Dear design office,

We make prosthetic components and sell them from a catalogue to orthopaedic workshops. We need a polycentric knee joint for children of up to 45 kg, about 1,000 a year. Children walk, run about and kneel at play, and our present range is too big for them.

The knee must stand safely when straight, bend to at least 135° and come back to straight by itself. At a brisk walk the heel must not fly up: the workshop must be able to limit the bend in swing to 65° or less, with ordinary hand tools. Our customers don't want anything that needs charging.

Both ends must fit our children's adapters. Each end is a male four-sided pyramid, 8 mm high and 13.5 mm across near its top, with flanks undercut by 14° and an M5 thread down the middle. It stands on a dome of 20 mm radius. Between the crowns of the two domes we can allow 150 mm. The straight knee should be no more than 80 mm deep and 50 mm wide, and weigh no more than 600 g.

We will test it with 1,610 N at heel strike, down the axis of the upper connection, and 1,395 N at the forefoot, on a line up to 50 mm ahead of that axis. The catalogue will rate the extension stop at 35 N m. It should last 3 million steps, at 0 to 40 °C, with rain, sweat and playground dirt.

The works cost should stay under €650. We have a precision machine shop with milling, turning, grinding and honing, and an assembly bench. Our suppliers do casting, forging, moulding, printing, sheet metal, springs, composites, heat treatment and finishing.

Kind regards,
Product management

## Design

**What the child's weight does to the knee**

Standing must be safe without a lock, so body weight has to press the knee straight. A single hinge can do this if it lies behind the weight line, but its centre stays low, and the hip must then control it through the whole thigh. A four-bar linkage lets me put the centre of rotation much higher.

With the origin at the upper front pivot A, the others are B (22, -11), C (20.5, -84.5) and D (-16, -88.5), in mm rearward and up. Lines DA and CB meet 139 mm above and 25 mm behind A. The upper connection's axis is 4 mm ahead of A, so 45 kg gives 441 N × 29 mm = 12.8 N m towards straight.

The forefoot test sizes the links. Its line passes 54 mm ahead of A and 38 mm ahead of D. The rear link then pulls with 1,395 × 38 / 36.4 = 1,460 N, and D carries 1,395 + 1,460 = 2,855 N. About A, 75 N m less the rear link's 32 N m leaves 43 N m on the extension stop. That is more than the 35 N m rating, so it governs. The heel load puts only about 530 N on the rear link and 1.1 kN on D.

**Taming the swing in 80 mm of depth**

Without damping I estimate a bend of 78° in swing. Dry friction is cheap, but it brakes a slow step as hard as a fast one. Air and oil both respond to speed.

I want up to 3.6 N m at 35° of bend. There the damper shortens by about 6.2 mm per radian, so it must push with 580 N. Air at 8 bar would need a bore of 30 mm, and the front link leaves only 31 mm between its cheeks. Oil does it in an 11 mm bore at about 61 bar.

The damper stands inside the linkage, 82 mm between its pins. Behind the links, its 23 mm depth, with pod and fill screw, would bring the 72 mm knee to 95 mm, over the limit. Below them, it would break the height limit.

**Four links from solid**

The front link is a wide channel that carries A and D. The rear link is 30 mm wide and nests between its cheeks at full bend, with 0.5 mm on each side. This gives 150° of flexion: about 130° at A and 20° at D.

All four links are 7075-T6 aluminium, since steel in the same sections would weigh 2.8 times as much. They are milled from solid and anodised. Forging would need a die for each link, and 1,000 sets a year won't repay four dies within this cost. Milling asks for inside corners that a cutter can reach, so several of those in the side profiles have radii of 3.1 mm.

The pyramids are separate, in 420 stainless, hardened because the adapters' set screws would dent aluminium. Each has a 10 mm shank, pressed home and cross-pinned. The 4 mm coiled pin takes 13 kN in double shear: 6.5 kN × 10 mm = 65 N m of twist.

**Pivots, and the rod that crosses one**

A and D have 7 mm case-hardened axles, pressed into the front link and running in needle bearings. Plain bushes could carry D's load, at 2,855 / (2 × 7 × 9) = 23 MPa, but their wear would become play at the foot.

B can't have a through axle, because the damper's rod swings across its axis near 36° in every step. Each side gets a 9 mm trunnion instead, clamped to the upper part's fork by an M5 screw and a flanged nut. C has a hollow 7 mm axle. B and C run in bought polymer bushes, at about 22 and 26 MPa under the test load.

**Two ends of travel**

Extension ends on two polyurethane pads, 2 mm thick and about 71 mm² each. The upper part's nose covers about 64 mm² of each, 17 mm ahead of A, so 43 N m gives 2.5 kN and 20 MPa. Pads keep metal from knocking on metal at every step.

Kneeling back puts about half the child's weight 0.3 m along the thigh, which then lies 30° off level: some 57 N m. A stop at the rear link would send that through the small trunnions at B. Teeth on the upper part's fork meet the front link instead, 28 mm from A. I estimate 3 kN on the teeth and at most 1.2 kN at B.

**Inside the damper**

The body is one piece of 303 stainless, milled, bored and honed, so its drilled oil passages cross no joints. The piston has no seal that could drag or wear. It is ground to run with 0.020 to 0.033 mm of play in an H5 bore.

In flexion the oil first escapes through a bypass groove, up to 15°. Three tapered notches in the piston then bring the damping in, and from 32° one throttle controls it. A ball valve in the piston opens at 100 bar, which is 10 N/mm² × 95 mm² = 950 N on the rod. A second throttle slows the last 32° of extension. Each has a dial and a socket for a 2 mm hex key.

The second throttle's slit stays at least 0.08 mm deep, where the first one's narrows to 0.03 mm. With 0.03 mm, a hard kick at 0 °C with the dial at its end could reach 240 bar, far over the 100 bar that the body is specified for, and a lost plug lets the oil out and can trip the child. Resistance rises with the inverse cube of the depth. Summed round the slit, the deeper one has about 0.23 of it: 240 × 0.23 = 55 bar, or some 70 bar if the slit is 0.01 mm too shallow. This spares a relief valve and keeps the damper small, but the dial's end brakes extension less. A groove round its inner end tells this throttle from the other.

A sprung plunger above the rod guide makes room for the rod's volume and for warm oil. Its spring gives 17 N with the knee straight, against roughly 7 N of drag from seals and wiper, and brings the knee back onto its stop from a normal step. Beyond about 105° of bend the damper lengthens again, by 1.4 mm, and the spring then pushes towards full bend. The plunger's two O-rings see only about 3 bar.

**Skin and small parts**

The guard is moulded in PA6, 2 mm thick, pegged and bonded to the front link. It saves finishing a visible curved face on each knee. Pads and wiper are moulded in TPU. Axles, seats and spacers are turned. Bearings, bushes, balls, screws, O-rings and dowel pins are bought; only the pivot screws are altered, ground back to 9.5 mm so that they end clear of the rod at B. There are no cables or hoses, since the oil stays in drilled passages.

**Putting it together, and getting back in**

The damper is built first and filled under vacuum before its return spring goes in, so nothing presses on the oil while the fill screw is fitted. The lower part then takes its pyramid and bearings, the front link goes on with axle D, and the upper part with axle A. The damper enters from behind and is pinned at both ends. The rear link follows, with the axle at C and then the trunnions at B.

To change a damper, pivot B is opened, the rear link swings away and the damper's two pins are driven out. The throttles' keeper pins are in blind, plugged holes, so a worn throttle seal means a new damper.

**Check against the brief**

- Wearer of 45 kg: the test loads on the pivots are worked out, but the stress in the links' weakest sections isn't yet; to be tested.
- Kneeling at play: to be tested, with an estimated 3 kN on the fork's teeth.
- Safe when straight: met by geometry, with 12.8 N m towards the stop in standing.
- Bend of 135°: met, 150°.
- Return to straight: missed beyond about 105° of bend, where the spring pushes the other way and the wearer must start the return. Below that the spring force exceeds the estimated drag; to be tested. A shank that stays folded can trip a child who is getting up, so before release pivot A, which keeps turning the same way right up to full bend, needs a return spring of its own. At 150° it has to beat 45 N of spring force and drag, at 3.3 mm per radian of bend, or 0.15 N m. A turns only 0.6° there for each degree of bend, so the spring must give more than 0.15 / 0.6 = 0.25 N m, and between A's bearings there is room for it only 12 mm long and 2 mm deep round the axle. Its wire, its anchorage and its life have to be worked out, and the swing estimates redone with it. The model doesn't have this spring.
- Swing limited to 65°: missed at 40 °C, and to be tested at 20 °C. I estimate 66° as delivered and 56° with the dial at its end, at 20 °C. At 40 °C the damping is about half, so the dial's end gives roughly 78 - 22 / 2 = 67°: missed. The flexion throttle needs a least slit shallower than 0.03 mm, or the damper an oil that thins less with heat, and the estimate must be redone before release.
- Hand tools, no charging: met; a 2 mm hex key and no electrics.
- Adapters: met; each pyramid is 8 mm high and 13.5 mm across near its top, with 14° flanks and an M5 thread, on a dome of 20 mm radius.
- 150 mm between crowns: met, 129 mm.
- 80 mm deep, 50 mm wide: met, 72 and 43 mm.
- 600 g: to be tested; specified at 510 g.
- Heel and forefoot loads, 35 N m stop rating: to be tested.
- 3 million steps: to be tested. The plunger's seals are the main doubt, as I can't calculate how long the oil reserve lasts. Their loss per step has to be measured, and the 0.14 ml reserve sized to it.
- 0 to 40 °C: missed at 40 °C for the swing limit, as above; the rest is to be tested. Extension has no relief valve, but its deeper slit keeps a hard kick at 0 °C, with its dial at its end, to an estimated 55 to 70 bar, below the body's 100 bar; a plug ball's grip has still to be worked out.
- Rain, sweat and dirt: stainless steel, anodising and a wiper on the rod's sleeve serve this, but the axles and needle bearings at A and D can rust and rely on grease. Both pivots need seals, which aren't in the model yet; to be tested.
- €650: not costed. Milling without dies, standard bearings and a piston without a seal serve it, but the made pieces, bought parts and assembly must all be priced.

design.py (build123d, millimetres) builds the pieces and their assembly, and ends with product, the parts list, where each made piece names the folder of its shop programs. Its other words: bodies: what moves as one, the first standing still; joins: how the copies of a body hold; joints: a tree, each at 0 in the pose drawn; holds_by: the pair that keeps a setting, or hand, or load; stops: copies that meet at the end of a range; loops: pins that close a linkage; springs: their two ends; order: each copy with the way it comes from, and how far; show: about six seconds of the product at work; stands: false if it is held, hung or bolted down; mounted: what a wall, door or bench holds; part_of: the larger machine; carries: the load of its use; yearly: how many are made in a year; spec: the ratings, loads, sizes and flows of such a product; drives: what moves each axis; tolerances: datums, sizes and fits that matter, by piece. Part 1 of 2:

FILE: design.py
"""Child's polycentric prosthetic knee: a four-bar linkage with hydraulic swing control."""
import cmath
from functools import cache
from math import acos, asin, atan2, cos, degrees, dist, hypot, radians, sin, sqrt, tan

from build123d import *


# ---- Skeleton. The four links and the guard have their origin on pivot A: x rearward, y across, z up.
A, B, C, D = (0, 0), (22, -11), (20.5, -84.5), (-16, -88.5)
E, F = (0, -86.5), (15.8, -5.8)  # damper foot and rod eye
FLEXION = 150
BUILD_HEIGHT, UPPER_CROWN = 129, 17.5
LOWER_CROWN = UPPER_CROWN - BUILD_HEIGHT
UPPER_AXIS, LOWER_AXIS = -4, 0.5
EDGE = 0.8  # chamfer round the side faces
LEAD_IN = 0.3
INSIDE_R = 3.1  # inside corners of the side profiles
# A side profile runs round circles (x, z, radius); a negative radius is a hollow, and a corner has none.

# ---- Child's modular pyramid and dome, for a socket with four set screws
DOME_R, CROWN_R = 20, 7.7
PYRAMID_H, PYRAMID_R, PYRAMID_AF, FLANK_ANGLE, FLARE_R, FLARE_Z = 8, 7.8, 13.6, 14, 2.6, 2.2
COLLAR_D, COLLAR_H, COLLAR_SEAT_D = 14.4, 1, 15
SHANK_D, SHANK_L, SOCKET_DEPTH = 10, 12.5, 12.8  # pressed home on the collar, in a jig that holds the flanks square to the pivots
CROSS_PIN_D, CROSS_PIN_BORE, CROSS_PIN_L, CROSS_PIN_DROP = 4, 1.4, 20, 9.5  # ISO 8748, 13 kN in double shear: it takes the leg's twist and the set screws' pull
PYRAMID_HEAD, PYRAMID_EDGE_R = [(COLLAR_D / 2, 0), (6.7, 1.5), (PYRAMID_R, 5.3), (PYRAMID_R, PYRAMID_H)], 1.8  # r, z as turned
PYRAMID_TAP, PYRAMID_DRILL, PYRAMID_SINK_D = 9, 11.5, 5.8  # M5, depth

# ---- Pivots
AXLE_D, AXLE_PLAY, SIDE_PLAY = 7, 0.03, 0.05  # the axles are pressed into the outer members
PRESS, TURNED_PRESS = 0.03, 0.04  # interference of a ground and of a turned piece
SPIGOT_PRESS, BOND_PLAY = 0.01, 0.03  # to spare thin aluminium, a trunnion is only just tight, and pin E is bonded in the rib
NEEDLE_D, NEEDLE_L, NEEDLE_PRESS = 11, 9, 0.05  # HK0709; the seat closes the cup on to the axle
NEEDLE_STOP_D, NEEDLE_STOP_BORE = 10.9, 8  # spacer that the bearings at D are pressed against
WASHER_D, WASHER_T = 13, 0.5
SCREW_D, SCREW_L, SCREW_HEAD_D, SCREW_RIM = 5, 9.5, 9.3, 0.55  # ISO 14581, with its largest head; ground back from 10, so that at B it ends inside its nut, clear of the rod's sleeve
HEAD_PLAY = 0.1  # a head seats in its axle's end and stays this far off the cheek, so that it pinches nothing
RING_D, RING_BORE, RING_H, RING_PRESS, RING_LEAD = 10.4, 9.5, 0.9, 0.05, 0.15  # the ring shuts the gap round a head, and carries no load
AXLE_TAP, AXLE_DRILL, AXLE_SINK_D = 9.2, 10.6, 6.2
# Pivot B. The rod swings through its axis, so each side has a trunnion that its screw clamps on to the fork, against a flanged nut.
# The nut's shank lies inside the trunnion's spigot, so that both are long; a flat on its flange keys it.
TRUNNION_D, TRUNNION_SINK_D, TRUNNION_LEAD, SCREW_HOLE = 9, 8.2, 0.2, 5.3
SPIGOT_D, SPIGOT_L, SPIGOT_BORE, SPIGOT_BORE_L, SPIGOT_LEAD = 7.5, 2.7, 6.3, 3, 0.15  # 44 MPa in the fork under the test load
NUT_D, NUT_L, NUT_FLANGE_D, NUT_FLANGE_T, NUT_FLAT, NUT_CORNER_R, NUT_PLAY = 6.2, 4.2, 9.4, 1.4, 3.8, 3, 0.05
BUSH_WALL, BUSH_L, BUSH_FLANGE_D, BUSH_PLAY = 0.5, 4.5, 12, 0.04  # self-lubricating, at B and C; 22 MPa at B under the test load
BUSH_GAP = BUSH_WALL + SIDE_PLAY
HOLLOW_BORE, SPACER_D, SPACER_BORE = 4.5, 9, 7.1
PIN_D, PIN_L, PIN_CENTRE, PIN_BUSH_D, PIN_BUSH_L = 4, 17, 0.6, 5.5, 4  # damper pins, at E in ISO 3547 bushes
EYE_BUSH_D = 5  # polymer bushes at F, which hardly strain the fork's web to B

# ---- Front face: an arc that runs down an arc and then a slope. Sizes are to the outside of the guard.
FRONT_X, FRONT_Z, FRONT_R, FRONT_SLOPE, FRONT_CROSS_R = -38.4, -22, 90, 10, 36
GUARD_T, GLUE = 2, 0.1
GUARD_EDGE = [(6.6, 12.3), (8.7, 4.5), (11, -7.5), (13.2, -25.5), (14.5, -43.5), (15.1, -67.5), (15.2, -92.7)]  # y, z
GUARD_HEM, GUARD_HEM_Y, GUARD_CORNER_R, GUARD_TIP_R, GUARD_RIM_R = -89.4, 12, 2, 1.1, 1
PEGS, PEG_HOLE, PEG_L = [(0, -20), (0, -62)], 3, 2.6
BADGE_Z, BADGE_W, BADGE_H, BADGE_T, BADGE_SUNK, BADGE_PLAY = -35.3, 23.4, 15, 0.5, 0.4, 0.25

# ---- Front link
SIDE_HALF, SIDE_TAPER_X, SIDE_TAPER_Z = 20.8, 0.066, 0.021  # the sides close toward the front and the foot
A_BOSS_R, CHEEK_BOSS_R, D_BOSS_R, LINK_TOP = 8, 9.4, 7.5, 12
LINK_BACK, LINK_SADDLE, LINK_BROW = (151.4, -78.5, -160), (-18, 22.5, -15), (-31.5, LINK_TOP - 5, 5)
LINK_TOE, LINK_INSTEP = (-27, -80), (-26.7, -87.5, -INSIDE_R)
CHEEK_IN, CHEEK_IN_LOW, CHEEK_IN_D, CHEEK_STEP_Z, CHEEK_FOOT_Z = 15.5, 13, 12, -74, -82  # inside
CHANNEL_R = 5.05
CHANNEL_FLOOR = [(-30.6, 0), (-32.2, -11), (-29, -34), (-25, -56), (-20.5, -83)]  # x, z
HEAD_ROOMS, HEAD_ROOM_R, HEAD_ROOM_FLOOR_R = [(-29.9, -0.3, -12), (-30.6, -4, -17)], 4.1, 2  # floor x, top and bottom z: the channel's corners clear the rear link's head at full flexion
FOOT_WINDOW_Z, SILL_X, SILL_TOP = -77.5, -20, -65
NOSE_PLAY = 0.3
LEDGE_Z, LEDGE_X, LEDGE_GAP_X, LEDGE_GAP_HALF, LEDGE_GAP_R = 3, -12, -27.3, 10.1, 2.6  # extension stop
STOP_X, STOP_Y, STOP_R, STOP_H, STOP_ENTRY_X = -25.1, 7.2, 5, 3, -19  # flexion stop: a flat seat under the brow, for the fork's teeth
PAD_T, PAD_PLAY, PAD_R = 2, 0.15, 0.6  # the pads cover both ledges, so that the nose meets no metal; 5 MPa in a step
CORNER_ROWS = [(14, 7.4, -20.3), (5, 9.9, -24.6), (-6, 12.1, -27.7), (-19, 13.9, -29.2), (-32, 15, -28.5), (-45, 15.7, -26.7),
               (-58, 16, -24.6), (-71, 16.1, -22.5), (-84, 16.1, -20.4), (-97, 16.1, -18.3)]  # z, y beside the guard, x of the crease
CORNER_CROWN = 0.15

# ---- Upper part
DECK_Z, NOSE_Z, NOSE_R, NOSE_DRAFT, NOSE_HALF = 12, LEDGE_Z + PAD_T, 24.3, 12.5, 16.8
DOME_BLEND, LAND_R, LAND_STEP, LAND_RAMP, DECK_FALL = 3, 18.3, 0.2, 0.5, 9  # the dome runs out into a round land; beyond its step the deck falls away
HUB_R, HUB_HALF, CHEEK_ROOM_R, NOSE_END_X, NOSE_END_R = 9, CHEEK_IN - WASHER_T - SIDE_PLAY, 10, 2.8, 2
FORK_HALF, FORK_R, BELLY = 9.5, 7.4, (4, -20.3, 2)
NOSE_ROOT, FORK_NECK, HUB_NECK = (-12.2, NOSE_Z - INSIDE_R, -INSIDE_R), (23.1, 3.4, -6.8), (15.8, 1, -4)
SHELF_Z, SHELF_EDGE_Z, SHELF_R, SHELF_PLAY = 9, 7.2, 2, 0.4  # at full flexion the shelf's rear face stays off the rear link's back
# Each cheek of the fork has a tooth that ends flexion on the front link, 28 mm from A: kneeling then puts 1.2 kN on pivot B at most.
TOOTH_ROOT, TOOTH_TIP, TOOTH_HOLLOW_R = 27.2, 29.7, 2.6  # ends of its face, from A
SLOT_HALF, SLOT_X, SLOT_TOP, SLOT_R = 5.2, 6.5, 4.5, 4.1

# ---- Rear link
REAR_R, REAR_BOW, REAR_HALF = 7.5, 5.2, 15
REAR_FOOT_HALF, WAIST_Z, WAIST_R = 10.2, (-55, -72), 14
REAR_IN, REAR_GAP_HALF, REAR_GAP_Z, REAR_GAP_R = FORK_HALF + BUSH_GAP, 11.3, -31.8, 8
REAR_FOOT_IN, REAR_FOOT_Z = 6.2, -77
REAR_WEB, REAR_FILLET = 2.8, 5.3
REAR_CHANNEL = [(-19, 9.6), (-29, 11.6), (-40, 13), (-51, 13), (-62, 11), (-72, 8), (-81, 5.8)]  # z, half width
REAR_WINDOWS = [(-41.6, 10.2, 5.7, 3.6), (-56.4, 8.7, 5.2, 3.2), (-69.5, 7.2, 4.2, 2.8)]  # z, half width, half height, end radius

# ---- Lower part
LOWER_HALF, EAR_IN, EAR_R = 17, REAR_FOOT_HALF + BUSH_GAP, 7
D_HUB_R, D_HUB_HALF, D_ROOM_R = 7, CHEEK_IN_D - WASHER_T - SIDE_PLAY, 8.2
DOME_BASE_R, CONE_ANGLE = 15, 33
CHIN_X, CHIN_Z, CHIN_HALF, CHIN_CORNER_X, CHIN_R, CHIN_BLEND = -27.2, -93.5, 12.6, -18.3, 5, 14
HEEL, EAR_HOLLOW, HUB_HOLLOW, CHIN_TIP = (9, -115), (2.3, -78.9, -11), (-6.2, -85.6, -INSIDE_R), (-32, -95)
RIB_BACK, RIB_FRONT, RIB_START = (7.5, -86.7, -INSIDE_R), (-6.8, -83.4, -INSIDE_R), (-12, -85)
THROAT = (-25.2, -91.5, 2.6)  # x, z and radius of the hollow that the guard's hem swings into
CRADLE_X, CRADLE_Z, RIB_HALF, RIB_R, RIB_END = -8.5, -93, 3.8, 4.3, 8

# ---- Damper. Its pieces have their origin on pin E, with z along the rod. It holds 1.9 ml of ISO VG 15 oil.
# Flexion: the lower chamber empties into the riser at -y and the reservoir, and the upper one fills past the valve plate.
#   The oil leaves freely by the bypass groove up to 15 degrees, then by the piston's notches, and from 32 degrees by the throttle at -y alone.
#   At 6 rad/s that is under 0.3 N m up to 20 degrees, and by the dial up to 3.6 N m at 35: a heel rise of 78 degrees is cut to as little as 56.
#   The relief valve in the piston opens at 100 bar, 950 N on the rod.
# Extension: the plate shuts, and over the last 32 degrees the oil goes by the riser and throttle at +y and the extension valve to the lower chamber.
#   What else that chamber needs, it draws from the bypass groove through the refill valve, at 1.1 bar for 6 rad/s, whatever the dials say.
# The piston has no seal. The only seals that slide are the plunger's, at the 1.5 to 3.2 bar of the return spring; with the wiper they drag about 7 N.
DAMPER_L = dist(E, F)
DAMPER_TILT = degrees(atan2(F[0] - E[0], F[1] - E[1]))
BODY_X, BODY_Y, BODY_FLAT, BODY_FACET, BODY_BOTTOM, BODY_TOP = 8.5, 12, 5, 7.5, 8.5, 33.2
LUG_R, LUG_OUT, LUG_IN, LUG_BRIDGE, LUG_BLEND = 5.2, 8.5, 4, 5.3, 2
DIAL_Z, DIAL_D, DIAL_HUB_D, DIAL_Y, DIAL_H, DIAL_RIM, DIAL_TOP_D, DIAL_TICKS = 14.7, 8.2, 3.5, 11.7, 2.1, 0.5, 4.4, 12
DIAL_SEAT_D, FIELD_W, FIELD_TOP, FIELD_DEPTH, INDEX_Z = 8.8, 8.2, 27, 0.4, (20, 21.2)
TICK_R, TICK_DEPTH = 0.5, 0.12
BORE_D, BORE_FLOOR, BORE_TOP, ROD_D, ROD_ROOT_R = 11, 17.9, 33, 5, 0.5
ROD_PLAY, PISTON_PLAY, GUIDE_PLAY, PLUNGER_PLAY, VALVE_PLAY, KEEP_PLAY, KEY_PLAY = 0.04, 0.02, 0.02, 0.06, 0.02, 0.04, 0.04
HONED_FIT, GROUND_BAND, SEALING_RA = "H5", 0.005, 0.2  # piston and throttles seal by their fit alone: they are ground, and their bores honed
RUN_OUT_D, RUN_OUT_H = 11.8, 1  # groove for the hone at the cylinder's floor, below the piston's travel
VALVE_LEAD, SEAT_LEAD, SEAL_LEAD, SEAL_LEAD_ANGLE = 0.2, 0.15, 0.5, 30
PISTON_Z, PISTON_L, NOTCHES, NOTCH_D, NOTCH_DEPTH, NOTCH_L = 28.8, 3.5, 3, 1.5, 0.3, 2.5  # 1 mm of spare stroke at each end; the notches taper to nothing
BYPASS_Z, BYPASS_H, BYPASS_D = 25, 1, 11.8
WINDOW_D, WINDOW_H, WINDOW_OFFSET = 10, 1, 3.5  # round windows join the bores to the risers and the refill valve
SEAL_CORD, SEAL_GROOVE, SEAL_DEPTH = 1, 1.3, 0.77  # 22 % of squeeze holds a dial
SLIDING_CORD, SLIDING_GROOVE, SLIDING_GLAND = 1.5, 1.9, 1.22  # 19 % of squeeze, and 11 % with the thinnest cord and the plunger off centre
VALVE_D, VALVE_END, VALVE_SEAL_Y, NEST_D, NEST_Y = 5, 0.75, 10.3, 3, 2.15  # the nests hold the extension valve
FEED_D, FEED_PORT_D = 1.5, 1.3
METER_Y, METER_W, METER_DEPTH, METER_LEAST = 8.5, 0.5, 0.25, 0.03  # eccentric slit, which never shuts; its depth is held to +-0.01
EXTENSION_LEAST = 0.08  # the extension throttle's slit stays deeper, so that a hard kick at 0 C makes 55 bar and not 240
MARK_Y, MARK_W, MARK_DEPTH = 1.5, 0.4, 0.2  # groove that tells the extension throttle from the other
KEEP_D, KEEP_L, KEEP_PRESS, KEEP_DROP, KEEP_Y = 2.5, 10, 0.02, 2.55, 5.5  # a pin under each throttle keeps it in and stops it at both ends
KEEP_DRILL, KEEP_PLUG_DRILL, KEEP_POINT, KEEP_UNREAMED = 2.3, 2.8, 140, 0.5  # its hole meets the oil, so it is blind, and plugged behind the pin
KEY_AF, KEY_DEPTH, KEY_DRILL = 2, 1.6, 2.2  # socket for a 2 mm hex key
PORT_D, RISER_D, RISER_Y, RISER_TIP_Z, RISER_POINT = 3, 2.85, 8.7, 16.8, 118  # only the drill's point opens into the throttles' bore
PLUG_D, REFILL_PLUG_D, PLUG_SEAT = 3, 4, 3.5  # a pressed ball shuts each riser, each keeper's hole and the refill valve's bore
POD_X, POD_HALF, POD_R, POD_FOOT = 12.6, 3.2, 2, (13.6, 16.2)  # the pod on the front face holds the refill valve
REFILL_X, REFILL_SEAT_Z, REFILL_BORE = -9.4, 21.8, 3.8
BALL_D, CHECK_LIFT, RELIEF_LIFT = 2.5, 0.6, 0.3
SEAT_D, SEAT_BORE, SEAT_L, RELIEF_SPRING_L, RELIEF_OUT_Z = 3.5, 1.2, 2, 6, 33.7
DIAL_RANGE, FLEXION_SET, EXTENSION_SET = 180, 120, 0  # degrees clockwise from open; the settings on delivery
# The oil goes in under vacuum before the return spring is fitted, until the plunger meets a gauge 3 mm below the neck's end, with the rod right out, on its guide.
# Nothing presses on the oil while the screw goes in. To top it up, the eye, the sleeve and the spring come off first.
FILL_D, FILL_PITCH, FILL_L, FILL_RING_D, FILL_RING_T, FILL_SEAT_D = 4, 0.7, 5, 8, 1, 8.2  # M4 on a DIN 7603 ring
BOSS_X, BOSS_Y, BOSS_R, BOSS_TOP, NECK_D, NECK_TOP = 7.3, 11, 4.3, 40.6, 14.4, 44.6  # under the cap
PLATE_D, PLATE_BORE, PLATE_T, PLATE_LIFT = 11.35, 6.2, 0.3, 0.4
GUIDE_D, GUIDE_PITCH, GUIDE_CORE_D, GUIDE_NOSE, GUIDE_RELIEF, GUIDE_SEAT_Z, GUIDE_TOP = 12, 0.5, 11.3, 0.35, 1.1, 37.1, 37.6  # M12x0.5
GUIDE_PORTS, GUIDE_PORT_D, GUIDE_PORT_R = 4, 1.5, 4.2  # they take the pin spanner too
RESERVOIR_D, RESERVOIR_PORT_Z, PLUNGER_L, RESERVE = 13, 37.3, 3, 1.2  # 0.14 ml of oil in reserve, and room above the plunger for hot oil at full stroke
RESERVOIR_PLAY = 0.16  # the rod centres the plunger, whose outside clears the bore that the cap and the plug balls press in
PLUNGER_HUB_D, PLUNGER_HUB_L = 5.9, 0.8  # it centres the return spring
CAP_BOTTOM, CAP_PLAY, CAP_MOUTH = 33.4, 0.2, 10.9  # inside
VENT_D, VENT_Y, VENT_TOP = 2.5, 6.4, 45.4  # the room above the plunger breathes past the neck and down through the seam
WIPER_Z, WIPER_BASE_D, WIPER_BASE_H, WIPER_BORE, WIPER_WALL, WIPER_LIP_H, WIPER_GRIP = 51.6, 11.9, 1.5, 10, 0.55, 1.1, 0.15  # in the cap's mouth
CAP_ROWS = [(39, 8.5, 12, 5.5), (41, 8.5, 11.9, 5.6), (44, 8.4, 11.3, 5.9), (47, 8.1, 10.2, 6.3), (50, 7.4, 8.6, 6.4),
            (52.5, 6.8, 7.3, 6.2), (55.6, 5.8, 5.9, 5.7)]  # z, half depth, half width, corner radius
SLEEVE_Z, SLEEVE_TOP, SLEEVE_D, SLEEVE_WALL, SLEEVE_LID, SLEEVE_LEAD = 54.2, 78.7, 9.6, 0.6, 1, 0.2  # inside
EYE_Z, EYE_R, EYE_HALF, EYE_NOSE_D = 73, 4.3, 5.1, 5.8  # its nose reaches down inside the return spring
STUD_D, STUD_PITCH, STUD_L, STUD_RELIEF = 4, 0.7, 6.2, 1.1  # M4; a hex key holds it through the eye's crown
RETURN_SPRING = dict(wire=1, outer=8.1, active_coils=17.5, free_length=46.6)  # 17 to 36 N, and the oil adds a sixth; 790 MPa at most
CHECK_SPRING = dict(wire=0.2, outer=2.5, active_coils=5, free_length=2.9)  # the extension valve opens at 0.4 bar, the refill valve at 0.6
RELIEF_SPRING = dict(wire=0.5, outer=2.7, active_coils=6, free_length=7.15)  # 11.3 N

# ---- Worked out
CAP_TOP = CAP_ROWS[-1][0]
SPIGOT_SEAT_D = SPIGOT_D - SPIGOT_PRESS
NUT_TURN = degrees(atan2(F[1] - B[1], F[0] - B[0]))  # its flat faces F
KNEE_Z = PYRAMID_H - LOWER_CROWN  # height of pivot A
DOME_RISE = sqrt(DOME_R**2 - CROWN_R**2)
DOME_BASE_Z = LOWER_CROWN + DOME_RISE - sqrt(DOME_R**2 - DOME_BASE_R**2)
FRONT_CENTRE = (FRONT_X + FRONT_R, FRONT_Z)
LINK_INSET = GUARD_T + GLUE
NEEDLE_SEAT_D = NEEDLE_D - NEEDLE_PRESS
BOW_R = dist(B, C) ** 2 / 8 / REAR_BOW + REAR_BOW / 2
BOW_WAY = ((B[1] - C[1]) / dist(B, C), (C[0] - B[0]) / dist(B, C))
BOW_MIDDLE = tuple((b + c) / 2 + REAR_BOW * w for b, c, w in zip(B, C, BOW_WAY))
BOW_CENTRE = tuple(m - BOW_R * w for m, w in zip(BOW_MIDDLE, BOW_WAY))
AXLE_SEAT_D = AXLE_D - PRESS
RING_CONE_D = SCREW_HEAD_D + 2 * (SCREW_RIM + HEAD_PLAY - RING_H)
B_BUSH_D, C_BUSH_D = TRUNNION_D + 2 * BUSH_WALL, AXLE_D + 2 * BUSH_WALL
ROOM_R = NOSE_R + (DECK_Z - LEDGE_Z) * tan(radians(NOSE_DRAFT)) + 0.5
LEAD_SLOPE = tan(radians(SEAL_LEAD_ANGLE))
WINDOWS = [(x * WINDOW_OFFSET, y * WINDOW_OFFSET, z, height) for x, y, z, height in (
    (0, -1, BYPASS_Z, BYPASS_H), (0, -1, RESERVOIR_PORT_Z, WINDOW_H), (0, 1, BORE_TOP - WINDOW_H, WINDOW_H), (-1, 0, BYPASS_Z, BYPASS_H), (-1, 0, BORE_FLOOR, WINDOW_H))]
KEEPERS = [(side * KEEP_Y, DIAL_Z - KEEP_DROP) for side in (-1, 1)]  # y, z
KEEP_PLUG_X = (KEEP_L + PLUG_D) / 2  # the ball is pressed down on to the pin's end
FILL_X = BODY_X - FILL_RING_T
DIAL_SEAT_Y = BODY_Y - FIELD_DEPTH  # level with the field, so that the throttles' bore runs on past their seals
GUIDE_Z = BORE_TOP + PLATE_T + PLATE_LIFT
GUIDE_TAP_Z = BORE_TOP + 1.5 * GUIDE_PITCH
GUIDE_THREAD = (GUIDE_TAP_Z + 1.5 * GUIDE_PITCH, GUIDE_SEAT_Z - GUIDE_RELIEF)  # it ends above the tap's lead, so that the flange seats
PLUNGER_Z = GUIDE_TOP + RESERVE
RETURN_SPRING_Z = PLUNGER_Z + PLUNGER_L
RETURN_SPRING_L = SLEEVE_TOP - SLEEVE_LID - RETURN_SPRING_Z
CONE_TOP = EYE_Z + (ROD_D - ROD_PLAY - STUD_D) / 2 / LEAD_SLOPE  # the cone leads the rod into its seal, and seats the eye
SIDES = (-1, 1)
UP = (Align.CENTER, Align.CENTER, Align.MIN)
DOWN = (Align.CENTER, Align.CENTER, Align.MAX)


def side_y(x, z):
    """Half width of the front link."""
    return SIDE_HALF + SIDE_TAPER_X * x + SIDE_TAPER_Z * z


RING_Y = {"A": round(side_y(*A) - 0.1, 1), "D": round(side_y(*D) - 0.1, 1), "B": REAR_HALF}  # outer face of each seat ring


def head_depth(d):
    """How far below its top a pivot screw's cone has the diameter d."""
    return SCREW_RIM + (SCREW_HEAD_D - d) / 2


AXLE_END = {name: RING_Y[name] - head_depth(AXLE_SINK_D) for name in "AD"}
TRUNNION_L = RING_Y["B"] - head_depth(TRUNNION_SINK_D) - FORK_HALF


def ball_rise(bore):
    """How far a valve ball's centre stands off the mouth of a bore that it lies in."""
    return sqrt(BALL_D**2 - bore**2) / 2


CHECK_BALL_Y = NEST_Y - ball_rise(FEED_D)
CHECK_SPRING_RISE = ball_rise(CHECK_SPRING["outer"] - 2 * CHECK_SPRING["wire"])
CHECK_SPRING_L = NEST_Y + CHECK_BALL_Y - CHECK_SPRING_RISE
REFILL_BALL_Z = REFILL_SEAT_Z - ball_rise(SEAT_BORE)
REFILL_FLOOR = REFILL_BALL_Z - CHECK_SPRING_RISE - CHECK_SPRING_L
RELIEF_BALL_Z = PISTON_Z + SEAT_L + ball_rise(SEAT_BORE)
RELIEF_SPRING_Z = RELIEF_BALL_Z + ball_rise(RELIEF_SPRING["outer"] - 2 * RELIEF_SPRING["wire"])
RELIEF_TOP = RELIEF_SPRING_Z + RELIEF_SPRING_L


def front_x(y, z, inset):
    """The front face, inset from the outside of the guard."""
    r = FRONT_R - FRONT_CROSS_R + sqrt((FRONT_CROSS_R - inset) ** 2 - y**2)
    slope, drop = radians(FRONT_SLOPE), FRONT_Z - z
    return FRONT_CENTRE[0] - (sqrt(r**2 - drop**2) if drop < r * sin(slope) else (r - drop * sin(slope)) / cos(slope))


def linkage(flexion):
    """Turn of the front link, the rear link and the damper (degrees, rearward), and the damper's stroke."""
    a, b, c, d, e, f = (complex(*p) for p in (A, B, C, D, E, F))
    turn = cmath.rect(1, -radians(flexion))
    reach, front, rear = c - (b - a) * turn - d, abs(a - d), abs(b - c)
    arm = cmath.rect(front, cmath.phase(reach) + acos((front**2 + abs(reach) ** 2 - rear**2) / (2 * front * abs(reach))))
    moved = [arm, d + arm + (b - a) * turn - c, d + arm + (f - a) * turn - e]
    return *(-degrees(cmath.phase(now / was)) for now, was in zip(moved, (a - d, b - c, f - e))), abs(moved[2]) - DAMPER_L


KNEE_RANGE = round(FLEXION - linkage(FLEXION)[0], 1)  # pivot A at full flexion


# ---------------------------------------------------------------- sketch and feature helpers
def belt(*circles):
    """A face bounded by tangents and arcs, anticlockwise round circles (x, y, r). r < 0: hollow; no r: a corner."""
    circles = [(*c, 0)[:3] for c in circles]
    spans = []
    for (x0, y0, r0), (x1, y1, r1) in zip(circles, circles[1:] + circles[:1]):
        way = atan2(y1 - y0, x1 - x0) - asin((r1 - r0) / hypot(x1 - x0, y1 - y0))
        out = Vector(sin(way), -cos(way))
        spans.append((Vector(x0, y0) + out * r0, Vector(x1, y1) + out * r1))
    edges = []
    for (start, end), (after, _) in zip(spans, spans[1:] + spans[:1]):
        edges.append(Edge.make_line(start, end))
        if (after - end).length > 1e-6:
            edges.append(Edge.make_tangent_arc(end, end - start, after))
    return Face(Wire(edges))


def nearest(shapes, *points):
    return [shapes.sort_by_distance(p)[0] for p in points]


def from_side(face, half):
    """A side profile (x, z) as a sketch at y = half, and the way through to y = -half."""
    return Plane.XZ.offset(-half) * face, 2 * half, (0, -1, 0)


def from_front(face, x0, x1):
    """A front profile (y, z) as a sketch at x0, and the way through to x1."""
    return Plane.YZ.offset(x0) * face, x1 - x0, (1, 0, 0)


def across(face, half):
    """A side profile (x, z) as a prism from y = -half to half."""
    return Solid.extrude(Plane.XZ.offset(-half) * face, (0, -2 * half, 0))


def fore_aft(face, x0, x1):
    """A front profile (y, z) as a prism from x0 to x1."""
    return Solid.extrude(Plane.YZ.offset(x0) * face, (x1 - x0, 0, 0))


def half_profile(*points):
    """The sketch (r, z) of something that is round about z."""
    return Face(Wire.make_polygon([(r, 0, z) for r, z in points]))


def turned(*points):
    return Solid.revolve(half_profile(*points), 360, Axis.Z)


def on_side(pivot, side, y):
    """A place on a pivot, y from the middle, with z pointing outward."""
    return Plane((pivot[0], side * y, pivot[1]), x_dir=(1, 0, 0), z_dir=(0, side, 0)).location


def cross_bore(pivot, d, mouth=None, lead=LEAD_IN):
    """A hole through the whole width, with a lead-in at y = +-mouth."""
    r = d / 2
    wall = [(r + lead, mouth), (r, mouth - lead)] if mouth else [(r, 30)]
    half = [(0, wall[0][1]), *wall]
    return on_side(pivot, 1, 0) * turned(*half, *[(u, -v) for u, v in half[::-1]])


def ring_seat(bore):
    """Counterbore for a seat ring, from the ring's outer face, and the room for the screw's cone below it."""
    r, cone = RING_D / 2, RING_CONE_D / 2
    room = [(cone, -RING_H), (0, -RING_H - cone)] if RING_CONE_D > bore else [(0, -RING_H)]
    return turned((0, 1), (r + RING_LEAD + 1, 1), (r, -RING_LEAD), (r, -RING_H), *room)


def pyramid_socket():
    """Collar seat and bore, from the crown of a dome."""
    r, end = SHANK_D / 2, -COLLAR_H - SOCKET_DEPTH
    return turned((0, 3), (CROWN_R + 3, 3), (CROWN_R + 3, 0), (COLLAR_SEAT_D / 2, 0), (COLLAR_SEAT_D / 2, -COLLAR_H), (r + LEAD_IN, -COLLAR_H),
                  (r, -COLLAR_H - LEAD_IN), (r, end), (0, end))


def cross_pin_hole():
    """The cross pin's hole, from the crown of a dome. It is drilled from behind, and ends just past the pin."""
    r, end = CROSS_PIN_D / 2, -CROSS_PIN_L / 2 - 0.5
    return Pos(Z=-CROSS_PIN_DROP) * Rot(Y=90) * turned((0, end - r * tan(radians(31))), (r, end), (r, 30), (0, 30))


def drilled(d, start, tip, angle):
    """A blind hole along z, with its drill's point."""
    point = d / 2 / tan(radians(angle / 2))
    return turned((0, start), (d / 2, start), (d / 2, tip + (point if start > tip else -point)), (0, tip))


def groove(r, z, depth, width=SEAL_GROOVE):
    """Profile points of an O-ring groove centred at z, in the order of rising z; in a bore the depth is negative."""
    root = r - depth
    return [(r, z - width / 2), (root, z - width / 2), (root, z + width / 2), (r, z + width / 2)]


def scribe(start, end):
    """An engraved line with round ends."""
    start, end = Vector(start), Vector(end)
    length = (end - start).length
    half = Wire([Edge.make_tangent_arc((0, 0, -TICK_R), (1, 0, 0), (TICK_R, 0, 0)), Edge.make_line((TICK_R, 0, 0), (TICK_R, 0, length)),
                 Edge.make_tangent_arc((TICK_R, 0, length), (0, 0, 1), (0, 0, length + TICK_R)), Edge.make_line((0, 0, length + TICK_R), (0, 0, -TICK_R))])
    return Plane(start, z_dir=end - start).location * Solid.revolve(Face(half), 360, Axis.Z)


@cache
def front_body(inset):
    """All that lies behind the front face."""
    slope, path_r = radians(FRONT_SLOPE), FRONT_R - FRONT_CROSS_R
    centre = Vector(FRONT_CENTRE[0], 0, FRONT_CENTRE[1])
    rearward, downward = Vector(cos(slope), 0, sin(slope)), Vector(sin(slope), 0, -cos(slope))
    r = FRONT_CROSS_R - inset
    with BuildSketch(Plane(centre - rearward * path_r, x_dir=rearward, z_dir=downward)) as section:
        with BuildLine():
            arc = CenterArc((0, 0), r, 130, 100)
            Polyline(arc @ 0, (r, (arc @ 0).Y), (r, (arc @ 1).Y), arc @ 1)
        make_face()
    face = section.sketch.face()
    return Solid.revolve(face, 65, Axis(centre, (0, 1, 0))).fuse(Solid.extrude(face, downward * 85))


def corner_section(z, edge_y, crease_x):
    """Section of what is cut off the front link between the guard and the crease."""
    edge, crease = Vector(front_x(edge_y, z, LINK_INSET), edge_y, z), Vector(crease_x, side_y(crease_x, z), z)
    chord = crease - edge
    out = Vector(-chord.Y, chord.X).normalized()
    arc = [edge + chord * t + out * (CORNER_CROWN * t * (1 - t) * chord.length) for t in (-0.6, 0.5, 1.6)]
    return Wire([Edge.make_three_point_arc(*arc), *Wire.make_polygon([arc[2], arc[2] + out * 6, arc[0] + out * 6, arc[0]], close=False).edges()])


def channel_section(z, half):
    """Section of the rear link's channel."""
    floor = BOW_CENTRE[0] + sqrt((BOW_R + REAR_R - REAR_WEB) ** 2 - (z - BOW_CENTRE[1]) ** 2)
    x, y = floor - REAR_FILLET, half - REAR_FILLET
    return Pos(Z=z) * belt((5, -half), (x, -y, REAR_FILLET), (x, y, REAR_FILLET), (5, half)).outer_wire()


def rear_link_channel():
    return Solid.make_loft([channel_section(*row) for row in REAR_CHANNEL])


def rounded(half_x, half_y, r):
    return belt(*[(i * (half_x - r), j * (half_y - r), r) for i, j in ((1, -1), (1, 1), (-1, 1), (-1, -1))])


def oval(half_x, half_y, r):
    """Four tangent arcs, with radius r at both ends."""
    big = ((half_x - r) ** 2 + half_y**2 - r**2) / (2 * (half_y - r))
    x, y = (half_x - r) * big / (big - r), (big - half_y) * r / (big - r)
    points = [(x, -y), (half_x, 0), (x, y), (0, half_y), (-x, y), (-half_x, 0), (-x, -y), (0, -half_y), (x, -y)]
    return Face(Wire([Edge.make_three_point_arc(*points[k:k + 3]) for k in (0, 2, 4, 6)]))


def rim(faces):
    """The edges round a patch of faces."""
    return [e for f in faces for e in f.edges() if sum(e in g.edges() for g in faces) == 1]


def side_faces(part):
    faces = part.faces().sort_by(Axis.Y)
    return faces[0].outer_wire().edges() + faces[-1].outer_wire().edges()


# ---------------------------------------------------------------- the four links
def front_link_profile():
    ahead = FRONT_X - 4
    return belt((*D, D_BOSS_R), LINK_BACK, (*A, A_BOSS_R), LINK_SADDLE, LINK_BROW, (ahead, LINK_TOP), (ahead, LINK_TOE[1]), LINK_TOE, LINK_INSTEP)


@cache
def front_link_channel():
    floor = Edge.make_spline([Vector(*p) for p in CHANNEL_FLOOR])
    side = Face(Wire([floor, *Wire.make_polygon([floor @ 1, (25, (floor @ 1).Y), (25, (floor @ 0).Y), floor @ 0], close=False).edges()]))
    with BuildPart() as channel:
        extrude(*from_side(side, CHEEK_IN))
        split(bisect_by=Plane.XY.offset(CHEEK_STEP_Z))
        fillet([e for e in channel.edges() if e.center().X < 24], CHANNEL_R)
    return channel.part


def head_room(floor, top, bottom):
    """A pocket in the channel, with tighter corners than its own."""
    with BuildPart() as room:
        extrude(*from_front(Pos(0, (top + bottom) / 2) * rounded(CHEEK_IN, (top - bottom) / 2, HEAD_ROOM_R), floor, A[0]))
        fillet(room.faces().sort_by(Axis.X)[0].edges(), HEAD_ROOM_FLOOR_R)
    return room.part


def nose_room(play=0):
    """Plan of the room for the upper part's nose."""
    with BuildSketch() as room:
        Circle(ROOM_R - play)
        Rectangle(80, 2 * (NOSE_HALF + NOSE_PLAY - play), mode=Mode.INTERSECT)
        fillet(room.vertices(), INSIDE_R - play)
    return room.face()


@cache
def make_front_link():
    with BuildPart() as link:
        extrude(*from_side(front_link_profile(), 25))
        for side in SIDES:
            split(bisect_by=Plane((0, side * SIDE_HALF, 0), z_dir=(-SIDE_TAPER_X, side, -SIDE_TAPER_Z)), keep=Keep.BOTTOM)
        chamfer(side_faces(link.part), EDGE)
        add(front_body(LINK_INSET), mode=Mode.INTERSECT)
        corner = Solid.make_loft([corner_section(*row) for row in CORNER_ROWS])
        add([corner, corner.mirror(Plane.XZ)], mode=Mode.SUBTRACT)

        # channel, and the window for the lower part's hub
        add(front_link_channel(), mode=Mode.SUBTRACT)
        y, z = CHEEK_IN_D - SLOT_R, FOOT_WINDOW_Z - SLOT_R
        extrude(*from_front(belt((CHEEK_IN_D, -100), (y, z, SLOT_R), (-y, z, SLOT_R), (-CHEEK_IN_D, -100)), -40, 20), mode=Mode.SUBTRACT)
        extrude(*from_front(belt((-CHEEK_IN_D, -100), (CHEEK_IN_D, -100), (CHEEK_IN_D, SILL_TOP), (-CHEEK_IN_D, SILL_TOP)), SILL_X, 20), mode=Mode.SUBTRACT)
        y, z = CHEEK_IN_LOW - SLOT_R, CHEEK_FOOT_Z + SLOT_R
        extrude(*from_front(belt((-y, z, SLOT_R), (y, z, SLOT_R), (CHEEK_IN_LOW, SILL_TOP), (-CHEEK_IN_LOW, SILL_TOP)), SILL_X, 20), mode=Mode.SUBTRACT)

        # room for the upper part's nose above the ledges, and for its hub and fork between them
        room = extrude(Pos(Z=LEDGE_Z) * nose_room(), 12, (0, 0, 1), mode=Mode.PRIVATE)
        add(room.cut(across(belt((30, -CHEEK_BOSS_R), (30, CHEEK_BOSS_R), (*A, CHEEK_BOSS_R)), 25)).split(Plane.YZ, Keep.BOTTOM), mode=Mode.SUBTRACT)
        x, y = LEDGE_X + INSIDE_R, CHEEK_IN - INSIDE_R
        with BuildSketch(Plane.XY.offset(-CHANNEL_R)):
            add(belt((20, -CHEEK_IN), (20, CHEEK_IN), (x, y, INSIDE_R), (x, -y, INSIDE_R)))
            with Locations((LEDGE_GAP_X + 15, 0)):
                RectangleRounded(30, 2 * LEDGE_GAP_HALF, LEDGE_GAP_R)
        extrude(amount=20, mode=Mode.SUBTRACT)

        # seat of the flexion stop, level with A and with the ledges' undersides
        extrude(belt((STOP_ENTRY_X, 0, STOP_R), (STOP_X, STOP_Y, STOP_R), (STOP_X, -STOP_Y, STOP_R)), STOP_H, (0, 0, -1), mode=Mode.SUBTRACT)

        # room for the rear link's head
        for sizes in HEAD_ROOMS:
            add(head_room(*sizes), mode=Mode.SUBTRACT)

        with Locations([Plane((-43, y, z), x_dir=(0, 0, 1), z_dir=(1, 0, 0)) for y, z in PEGS]):
            Cylinder(PEG_HOLE / 2, 23, align=UP, mode=Mode.SUBTRACT)
        for name, pivot in (("A", A), ("D", D)):
            add(cross_bore(pivot, AXLE_SEAT_D), mode=Mode.SUBTRACT)
            add([on_side(pivot, side, RING_Y[name]) * ring_seat(AXLE_SEAT_D) for side in SIDES], mode=Mode.SUBTRACT)
    return link.part


@cache
def shelf_plane():
    """Where (x, at SHELF_Z) a plane passes the rear link's back at full flexion, and its lean."""
    b = complex(*B)
    bow = b + (complex(*BOW_CENTRE) - b) * cmath.rect(1, radians(FLEXION - linkage(FLEXION)[1]))
    r = BOW_R + REAR_R + SHELF_PLAY
    lean = asin((SHELF_Z - bow.imag) / r)
    return bow.real - r * cos(lean), lean


def on_shelf(z, inset=0):
    """A point (x, z) of the shelf's rear face, or inset from it."""
    x, lean = shelf_plane()
    return x + (z - SHELF_Z) * tan(lean) - inset / cos(lean), z


def on_tooth(reach, off=0):
    """The point (x, z) of the upper part that lies reach ahead of A at full flexion, and off above the stop's seat."""
    point = complex(-reach, off) * cmath.rect(1, radians(KNEE_RANGE))
    return point.real, point.imag


def fork_underside():
    return [BELLY, (*on_tooth(TOOTH_ROOT, TOOTH_HOLLOW_R), -TOOTH_HOLLOW_R), on_tooth(TOOTH_TIP), (*B, FORK_R)]


def fork_blank():
    """The fork's underside, carried on at both ends so that its chamfer runs out."""
    return belt((-35, 25), (-35, 5), *fork_underside(), (B[0] + FORK_R, 25))


def nut_flange(play=0):
    """Outline of a trunnion nut's flange, with its flat at +x."""
    with BuildSketch() as flange:
        Circle(NUT_FLANGE_D / 2 + play)
        split(bisect_by=Plane.YZ.offset(NUT_FLAT + play), keep=Keep.BOTTOM)
        fillet(flange.vertices().group_by(Axis.X)[-1], NUT_CORNER_R + play)
    return flange.face()


def nut_seat():
    return Pos(*B) * Rot(Z=NUT_TURN) * nut_flange(NUT_PLAY)


def upper_profiles():
    """Side profiles of the upper part's fork, hub and nose."""
    front = [on_shelf(20), (-30, 20), (-30, NOSE_Z), NOSE_ROOT, (*A, HUB_R)]
    fork = belt(*front, *fork_underside(), FORK_NECK, on_shelf(SHELF_EDGE_Z))
    hub = belt(*front, HUB_NECK, (*on_shelf(SHELF_EDGE_Z, SHELF_R), SHELF_R))
    with BuildSketch() as nose:
        add(belt((NOSE_END_X, 20), (-30, 20), (-30, NOSE_Z), (NOSE_END_X, NOSE_Z)))
        Circle(CHEEK_ROOM_R, mode=Mode.SUBTRACT)
        fillet(nearest(nose.vertices(), (NOSE_END_X, CHEEK_ROOM_R)), NOSE_END_R)
    return fork, hub, nose.face()


def deck_z(r):
    """Height of the deck at r from the dome's axis, beyond the land."""
    return DECK_Z - LAND_STEP - (r - LAND_R - LAND_RAMP) * tan(radians(DECK_FALL))

def upper_top():
    """All that lies under the dome, its land and the deck, about the dome's axis."""
    with BuildSketch(Plane.XZ) as section:
        with Locations((0, UPPER_CROWN - DOME_RISE)):
            Circle(DOME_R)
        Rectangle(DOME_R, 2 * UPPER_CROWN + 2, align=(Align.MIN, Align.CENTER), mode=Mode.INTERSECT)
        Polygon((0, -30), (45, -30), (45, deck_z(45)), (LAND_R + LAND_RAMP, DECK_Z - LAND_STEP), (LAND_R, DECK_Z), (0, DECK_Z), align=None)
        fillet(nearest(section.vertices(), (DOME_BASE_R, DECK_Z)), DOME_BLEND)
    return Solid.revolve(section.sketch.face(), 360, Axis.Z)


@cache
def make_upper_part():
    fork, hub, nose = upper_profiles()
    with BuildPart() as upper:
        extrude(*from_side(fork_blank(), FORK_HALF))
        chamfer(side_faces(upper.part), EDGE)
        extrude(*from_side(fork, FORK_HALF + 1), mode=Mode.INTERSECT)
        extrude(*from_side(hub, HUB_HALF))
        extrude(*from_side(nose, NOSE_HALF))
        add(Pos(UPPER_AXIS) * upper_top(), mode=Mode.INTERSECT)
        (x0, z0), (x1, z1) = on_shelf(SHELF_EDGE_Z - SHELF_R), on_shelf(DECK_Z)
        corner = Solid.extrude(Pos(x0, HUB_HALF, z0) * belt((-EDGE - 1, 1), (1, -EDGE - 1), (1, 1)), (x1 - x0, 0, z1 - z0))
        add([corner, corner.mirror(Plane.XZ)], mode=Mode.SUBTRACT)
        flare = tan(radians(NOSE_DRAFT))
        cone = turned((NOSE_R - flare, DECK_Z + 1), (NOSE_R + (DECK_Z - NOSE_Z + 1) * flare, NOSE_Z - 1), (45, NOSE_Z - 1), (45, DECK_Z + 1))
        add(cone.split(Plane.YZ, Keep.BOTTOM), mode=Mode.SUBTRACT)
        with Locations((UPPER_AXIS, 0, UPPER_CROWN)):
            add(pyramid_socket(), mode=Mode.SUBTRACT)
            add(cross_pin_hole(), mode=Mode.SUBTRACT)

        # slot for the rod, and the seats for the trunnion nuts' flanges inside it
        with BuildSketch(Plane.XY.offset(SLOT_TOP)):
            with Locations((SLOT_X + 20, 0)):
                RectangleRounded(40, 2 * SLOT_HALF, SLOT_R)
        extrude(amount=-30, mode=Mode.SUBTRACT)
        extrude(*from_side(nut_seat(), SLOT_HALF + NUT_FLANGE_T), mode=Mode.SUBTRACT)

        add([cross_bore(A, NEEDLE_SEAT_D, HUB_HALF), cross_bore(B, SPIGOT_SEAT_D, FORK_HALF, SPIGOT_LEAD), cross_bore(F, EYE_BUSH_D, FORK_HALF)], mode=Mode.SUBTRACT)
    return upper.part


def rear_link_profile():
    with BuildSketch() as profile:
        SlotArc(Edge.make_three_point_arc(B, BOW_MIDDLE, C), 2 * REAR_R)
    return profile.face()


def rear_link_openings():
    """The forks at both ends and the windows between them, seen from the front (y, z)."""
    y, z = REAR_FOOT_IN - INSIDE_R, REAR_FOOT_Z - INSIDE_R
    gap_y, gap_z, neck = REAR_GAP_HALF - REAR_GAP_R, REAR_GAP_Z + REAR_GAP_R, B[1] - BUSH_FLANGE_D / 2
    return [belt((REAR_IN, 5), (-REAR_IN, 5), (-REAR_IN - 4, neck, -4), (-gap_y, gap_z, REAR_GAP_R), (gap_y, gap_z, REAR_GAP_R), (REAR_IN + 4, neck, -4)),
            belt((-REAR_FOOT_IN, -100), (REAR_FOOT_IN, -100), (y, z, INSIDE_R), (-y, z, INSIDE_R)),
            *[Pos(0, z) * oval(*sizes) for z, *sizes in REAR_WINDOWS]]


@cache
def make_rear_link():
    with BuildPart() as link:
        extrude(*from_side(rear_link_profile(), REAR_HALF))
        waist = fore_aft(belt((REAR_FOOT_HALF, -100), (25, -100), (25, WAIST_Z[0] + 3), (REAR_HALF + 0.1, WAIST_Z[0] + 3),
                              (REAR_HALF + 0.1 - WAIST_R, WAIST_Z[0], -WAIST_R), (REAR_FOOT_HALF + WAIST_R, WAIST_Z[1], WAIST_R)), 0, 40)
        add([waist, waist.mirror(Plane.XZ)], mode=Mode.SUBTRACT)
        chamfer(rim([f for f in link.faces() if abs(f.normal_at().Y) > 0.5]), EDGE)
        add(rear_link_channel(), mode=Mode.SUBTRACT)
        add([fore_aft(opening, 0, 40) for opening in rear_link_openings()], mode=Mode.SUBTRACT)
        add([cross_bore(B, B_BUSH_D), cross_bore(C, C_BUSH_D, REAR_FOOT_HALF)], mode=Mode.SUBTRACT)
        add([on_side(B, side, RING_Y["B"]) * ring_seat(B_BUSH_D) for side in SIDES], mode=Mode.SUBTRACT)
    return link.part


def lower_profiles():
    """Side profiles of the lower part: between the front link's cheeks, at its sides, and of the damper's rib."""
    x, z, r = THROAT
    middle = belt((CHIN_TIP[0], HEEL[1]), HEEL, (*C, EAR_R), EAR_HOLLOW, HUB_HOLLOW, (*D, D_HUB_R), (x, z, -r), CHIN_TIP)
    side = middle.cut(Pos(*D) * Face(Wire.make_circle(D_ROOM_R)), belt((x, z - r), (D[0], z - r), D, (x, D[1]))).face()
    rib = belt((RIB_START[0], CRADLE_Z - 1), (RIB_END, CRADLE_Z - 1), (RIB_END, RIB_BACK[1] - INSIDE_R), RIB_BACK, (*E, RIB_R), RIB_FRONT, RIB_START)
    return middle, side, rib


@cache
def make_lower_part():
    middle, side, rib = lower_profiles()
    with BuildPart() as lower:
        extrude(*from_side(side, LOWER_HALF))
        chamfer([e for e in side_faces(lower.part) if e.center().X > D[0] - D_ROOM_R + 1 and e.center().Z > -114], EDGE)
        extrude(*from_side(middle, D_HUB_HALF))

        # dome, cone and chin
        with BuildPart(mode=Mode.INTERSECT):
            add(Pos(LOWER_AXIS) * turned((0, DOME_BASE_Z), (DOME_BASE_R, DOME_BASE_Z), (45, DOME_BASE_Z + (45 - DOME_BASE_R) * tan(radians(CONE_ANGLE))), (45, -70), (0, -70)))
            add((Pos(LOWER_AXIS, 0, LOWER_CROWN + DOME_RISE) * Solid.make_sphere(DOME_R)).split(Plane.XY.offset(DOME_BASE_Z), Keep.BOTTOM))
        corner_x = CHIN_X + FRONT_CROSS_R - sqrt(FRONT_CROSS_R**2 - CHIN_HALF**2)
        with BuildSketch(Plane.XY.offset(CHIN_Z), mode=Mode.PRIVATE) as chin:
            with BuildLine():
                ThreePointArc((corner_x, -CHIN_HALF), (CHIN_X, 0), (corner_x, CHIN_HALF))
                half = [(corner_x, CHIN_HALF), (CHIN_CORNER_X, LOWER_HALF), (CHIN_CORNER_X + 10, LOWER_HALF + 0.5), (-45, LOWER_HALF + 5)]
                Polyline(*half, *[(x, -y) for x, y in half[::-1]])
            make_face()
            for (x, y), radius in zip(half, (CHIN_R, CHIN_BLEND)):
                fillet(nearest(chin.vertices(), (x, y), (x, -y)), radius)
        lean = Vector(-tan(radians(FRONT_SLOPE)), 0, 1)
        add(Solid.extrude(Pos(lean * -12) * chin.sketch.face(), lean * 16), mode=Mode.SUBTRACT)
        with Locations(Pos(LOWER_AXIS, 0, LOWER_CROWN) * Rot(X=180)):
            add(pyramid_socket(), mode=Mode.SUBTRACT)
            add(cross_pin_hole(), mode=Mode.SUBTRACT)

        # cradle for the damper's foot and the rear link, round the rib
        with Locations((E[0], 0, CRADLE_Z)):
            Box(RIB_END + 1, 2 * RIB_HALF, 20, align=(Align.MIN, Align.CENTER, Align.MIN), mode=Mode.SUBTRACT)
        extrude(*from_side(rib, RIB_HALF))
        with BuildSketch(Plane.XY.offset(CRADLE_Z)) as cradle:
            with Locations((CRADLE_X, 0)):
                Rectangle(45, 2 * EAR_IN, align=(Align.MIN, Align.CENTER))
                Rectangle(RIB_END - CRADLE_X, 2 * RIB_HALF, align=(Align.MIN, Align.CENTER), mode=Mode.SUBTRACT)
            fillet(cradle.vertices().group_by(Axis.X)[0], INSIDE_R)
        extrude(amount=25, mode=Mode.SUBTRACT)

        add([cross_bore(D, NEEDLE_SEAT_D, D_HUB_HALF), cross_bore(C, AXLE_SEAT_D, LOWER_HALF), cross_bore(E, PIN_D + BOND_PLAY, RIB_HALF)], mode=Mode.SUBTRACT)
    return lower.part


# ---------------------------------------------------------------- pyramids, guard and stops
def flank(z):
    return PYRAMID_AF / 2 - (PYRAMID_H - z) * tan(radians(FLANK_ANGLE))


def flare_centre():
    return flank(FLARE_Z) + FLARE_R / cos(radians(FLANK_ANGLE)), FLARE_Z


def flank_cut():
    """What is milled off one flank (across, z)."""
    top = PYRAMID_H + 2
    return belt((12, FLARE_Z - FLARE_R), (12, top), (flank(top), top), (*flare_centre(), FLARE_R))


@cache
def make_pyramid():
    r, end, sink = (SHANK_D + PRESS) / 2, -COLLAR_H - SHANK_L, PYRAMID_SINK_D / 2
    tap, drill = PYRAMID_H - PYRAMID_TAP, PYRAMID_H - PYRAMID_DRILL
    with BuildPart() as pyramid:
        with BuildSketch(Plane.XZ) as section:
            Polygon((0, end), (r - LEAD_IN, end), (r, end + LEAD_IN), (r, -COLLAR_H), (COLLAR_D / 2, -COLLAR_H), *PYRAMID_HEAD, (sink, PYRAMID_H),
                    (SCREW_D / 2, PYRAMID_H - sink + SCREW_D / 2), (SCREW_D / 2, tap), (2.1, tap), (2.1, drill), (0, drill - 2.1 * tan(radians(20))), align=None)
            fillet(nearest(section.vertices(), PYRAMID_HEAD[-1]), PYRAMID_EDGE_R)
        revolve(axis=Axis.Z)
        add(cross_pin_hole(), mode=Mode.SUBTRACT)
        with PolarLocations(0, 4):
            add(across(flank_cut(), 10), mode=Mode.SUBTRACT)
    return pyramid.part


def badge_plane():
    """Middle of the badge's face, with z pointing forward and y up."""
    lean = asin((FRONT_Z - BADGE_Z) / FRONT_R)
    return Plane((front_x(0, BADGE_Z, BADGE_SUNK), 0, BADGE_Z), x_dir=(0, -1, 0), z_dir=(-cos(lean), 0, -sin(lean)))


def badge_barrel(depth):
    """All that lies more than depth behind the badge's face."""
    r = FRONT_CROSS_R - BADGE_SUNK
    return Solid.make_cylinder(r - depth, 30, Plane((0, -15, -r), x_dir=(0, 0, -1), z_dir=(0, 1, 0)))


@cache
def guard_outside():
    """The guard's outer face and rim, solid behind."""
    (top_y, top), (foot_y, foot) = GUARD_EDGE[0], GUARD_EDGE[-1]
    with BuildSketch() as outline:
        with BuildLine():
            Line((0, top), (top_y, top))
            Spline(GUARD_EDGE)
            Polyline((foot_y, foot), (GUARD_HEM_Y, GUARD_HEM), (0, GUARD_HEM))
            mirror(about=Plane.YZ)
        make_face()
        fillet(nearest(outline.vertices(), *[(s * top_y, top) for s in SIDES], *[(s * GUARD_HEM_Y, GUARD_HEM) for s in SIDES]), GUARD_CORNER_R)
        fillet(nearest(outline.vertices(), *[(s * foot_y, foot) for s in SIDES]), GUARD_TIP_R)
    with BuildPart() as body:
        extrude(*from_front(outline.face(), -45, -15))
        add(front_body(0), mode=Mode.INTERSECT)
        fillet(rim([f for f in body.faces() if f.normal_at().X < -0.5]), GUARD_RIM_R)
        recess = fore_aft(Pos(0, BADGE_Z) * Face(Wire([Edge.make_ellipse(BADGE_W / 2 + BADGE_PLAY, BADGE_H / 2 + BADGE_PLAY)])), -45, -30)
        add(recess.cut(badge_plane().location * badge_barrel(BADGE_T + 0.05)), mode=Mode.SUBTRACT)
    return body.part


def guard_pegs():
    return [Solid.make_cone(PEG_HOLE / 2 - 0.03, PEG_HOLE / 2 - 0.1, PEG_L + 1, Plane((front_x(y, z, GUARD_T) - 1, y, z), z_dir=(1, 0, 0))) for y, z in PEGS]


@cache
def make_guard():
    with BuildPart() as guard:
        add(guard_outside())
        add(front_body(GUARD_T), mode=Mode.SUBTRACT)
        add(guard_pegs())
    return guard.part


@cache
def make_badge():
    with BuildPart() as badge:
        with BuildSketch():
            Ellipse(BADGE_W / 2, BADGE_H / 2)
        extrude(amount=5, both=True)
        add(badge_barrel(0), mode=Mode.INTERSECT)
        add(badge_barrel(BADGE_T), mode=Mode.SUBTRACT)
    return badge.part


def pad_outline():
    with BuildSketch() as pad:
        add(nose_room(PAD_PLAY))
        with Locations((LEDGE_X - PAD_PLAY, LEDGE_GAP_HALF + PAD_PLAY)):
            Rectangle(30, 30, align=(Align.MAX, Align.MIN), mode=Mode.INTERSECT)
        fillet([*pad.vertices().group_by(Axis.X)[-1], pad.vertices().sort_by(Axis.X)[0]], PAD_R)
    return pad.face()


@cache
def make_stop_pad():
    """The pad at +y; turned over, it is the other one."""
    with BuildPart() as pad:
        extrude(pad_outline(), PAD_T / 2, both=True)
    return pad.part


# ---------------------------------------------------------------- pivots (axis along z)
def revolved(*points):
    with BuildPart() as piece:
        with BuildSketch(Plane.XZ):
            Polygon(*points, align=None)
        revolve(axis=Axis.Z)
    return piece.part


def tube(outer, inner, length, lead=0.0):
    """From z = 0 up, with a lead-in at both ends."""
    with BuildPart() as piece:
        Cylinder(outer / 2, length, align=UP)
        if lead:
            chamfer(piece.edges().filter_by(GeomType.CIRCLE), lead)
        Cylinder(inner / 2, length, align=UP, mode=Mode.SUBTRACT)
    return piece.part


def axle(name):
    end, r = AXLE_END[name], AXLE_D / 2
    half = [(0, end - AXLE_DRILL - 2.1 * tan(radians(20))), (2.1, end - AXLE_DRILL), (2.1, end - AXLE_TAP), (SCREW_D / 2, end - AXLE_TAP),
            (SCREW_D / 2, end - (AXLE_SINK_D - SCREW_D) / 2), (AXLE_SINK_D / 2, end), (r - LEAD_IN, end), (r, end - LEAD_IN)]
    return revolved(*half, *[(u, -v) for u, v in half[::-1]])


@cache
def make_upper_axle():
    return axle("A")


@cache
def make_lower_axle():
    return axle("D")


@cache
def make_hollow_axle():
    r, bore, end = AXLE_D / 2, HOLLOW_BORE / 2, LOWER_HALF
    half = [(bore, end - LEAD_IN), (bore + LEAD_IN, end), (r - LEAD_IN, end), (r, end - LEAD_IN)]
    return revolved(*half, *[(u, -v) for u, v in half[::-1]])


@cache
def make_trunnion():
    """z = 0 is the shoulder that is clamped on the fork's face."""
    spigot, bore, r, hole, sink = SPIGOT_D / 2, SPIGOT_BORE / 2, TRUNNION_D / 2, SCREW_HOLE / 2, TRUNNION_SINK_D / 2
    floor = SPIGOT_BORE_L - SPIGOT_L
    return revolved((hole, floor), (bore, floor), (bore, -SPIGOT_L), (spigot - TRUNNION_LEAD, -SPIGOT_L), (spigot, TRUNNION_LEAD - SPIGOT_L), (spigot, 0), (r, 0),
                    (r, TRUNNION_L - TRUNNION_LEAD), (r - TRUNNION_LEAD, TRUNNION_L), (sink, TRUNNION_L), (hole, TRUNNION_L - sink + hole))


@cache
def make_trunnion_nut():
    """z = 0 is the flange's free face, flush with the slot's wall."""
    with BuildPart() as nut:
        Cylinder(NUT_D / 2, NUT_L, align=UP)
        chamfer(nut.edges().sort_by(Axis.Z)[-1], TRUNNION_LEAD)
        extrude(nut_flange(), NUT_FLANGE_T, (0, 0, 1))
        Cylinder(SCREW_D / 2, NUT_L, align=UP, mode=Mode.SUBTRACT)
    return nut.part


@cache
def make_spacer():
    return tube(SPACER_D, SPACER_BORE, 2 * REAR_FOOT_IN - 0.1, LEAD_IN)


@cache
def make_bearing_spacer():
    return tube(NEEDLE_STOP_D, NEEDLE_STOP_BORE, 2 * (D_HUB_HALF - NEEDLE_L), LEAD_IN)


@cache
def make_seat_ring():
    r, bore = (RING_D + RING_PRESS) / 2, RING_BORE / 2
    return revolved((bore, 0), (bore, -RING_H), (r - RING_LEAD, -RING_H), (r, RING_LEAD - RING_H), (r, 0))


@cache
def make_damper_pin():
    r, end = PIN_D / 2, PIN_L / 2
    half = [(0, end - PIN_CENTRE), (PIN_CENTRE, end), (r - LEAD_IN, end), (r, end - LEAD_IN)]
    return revolved(*half, *[(u, -v) for u, v in half[::-1]])
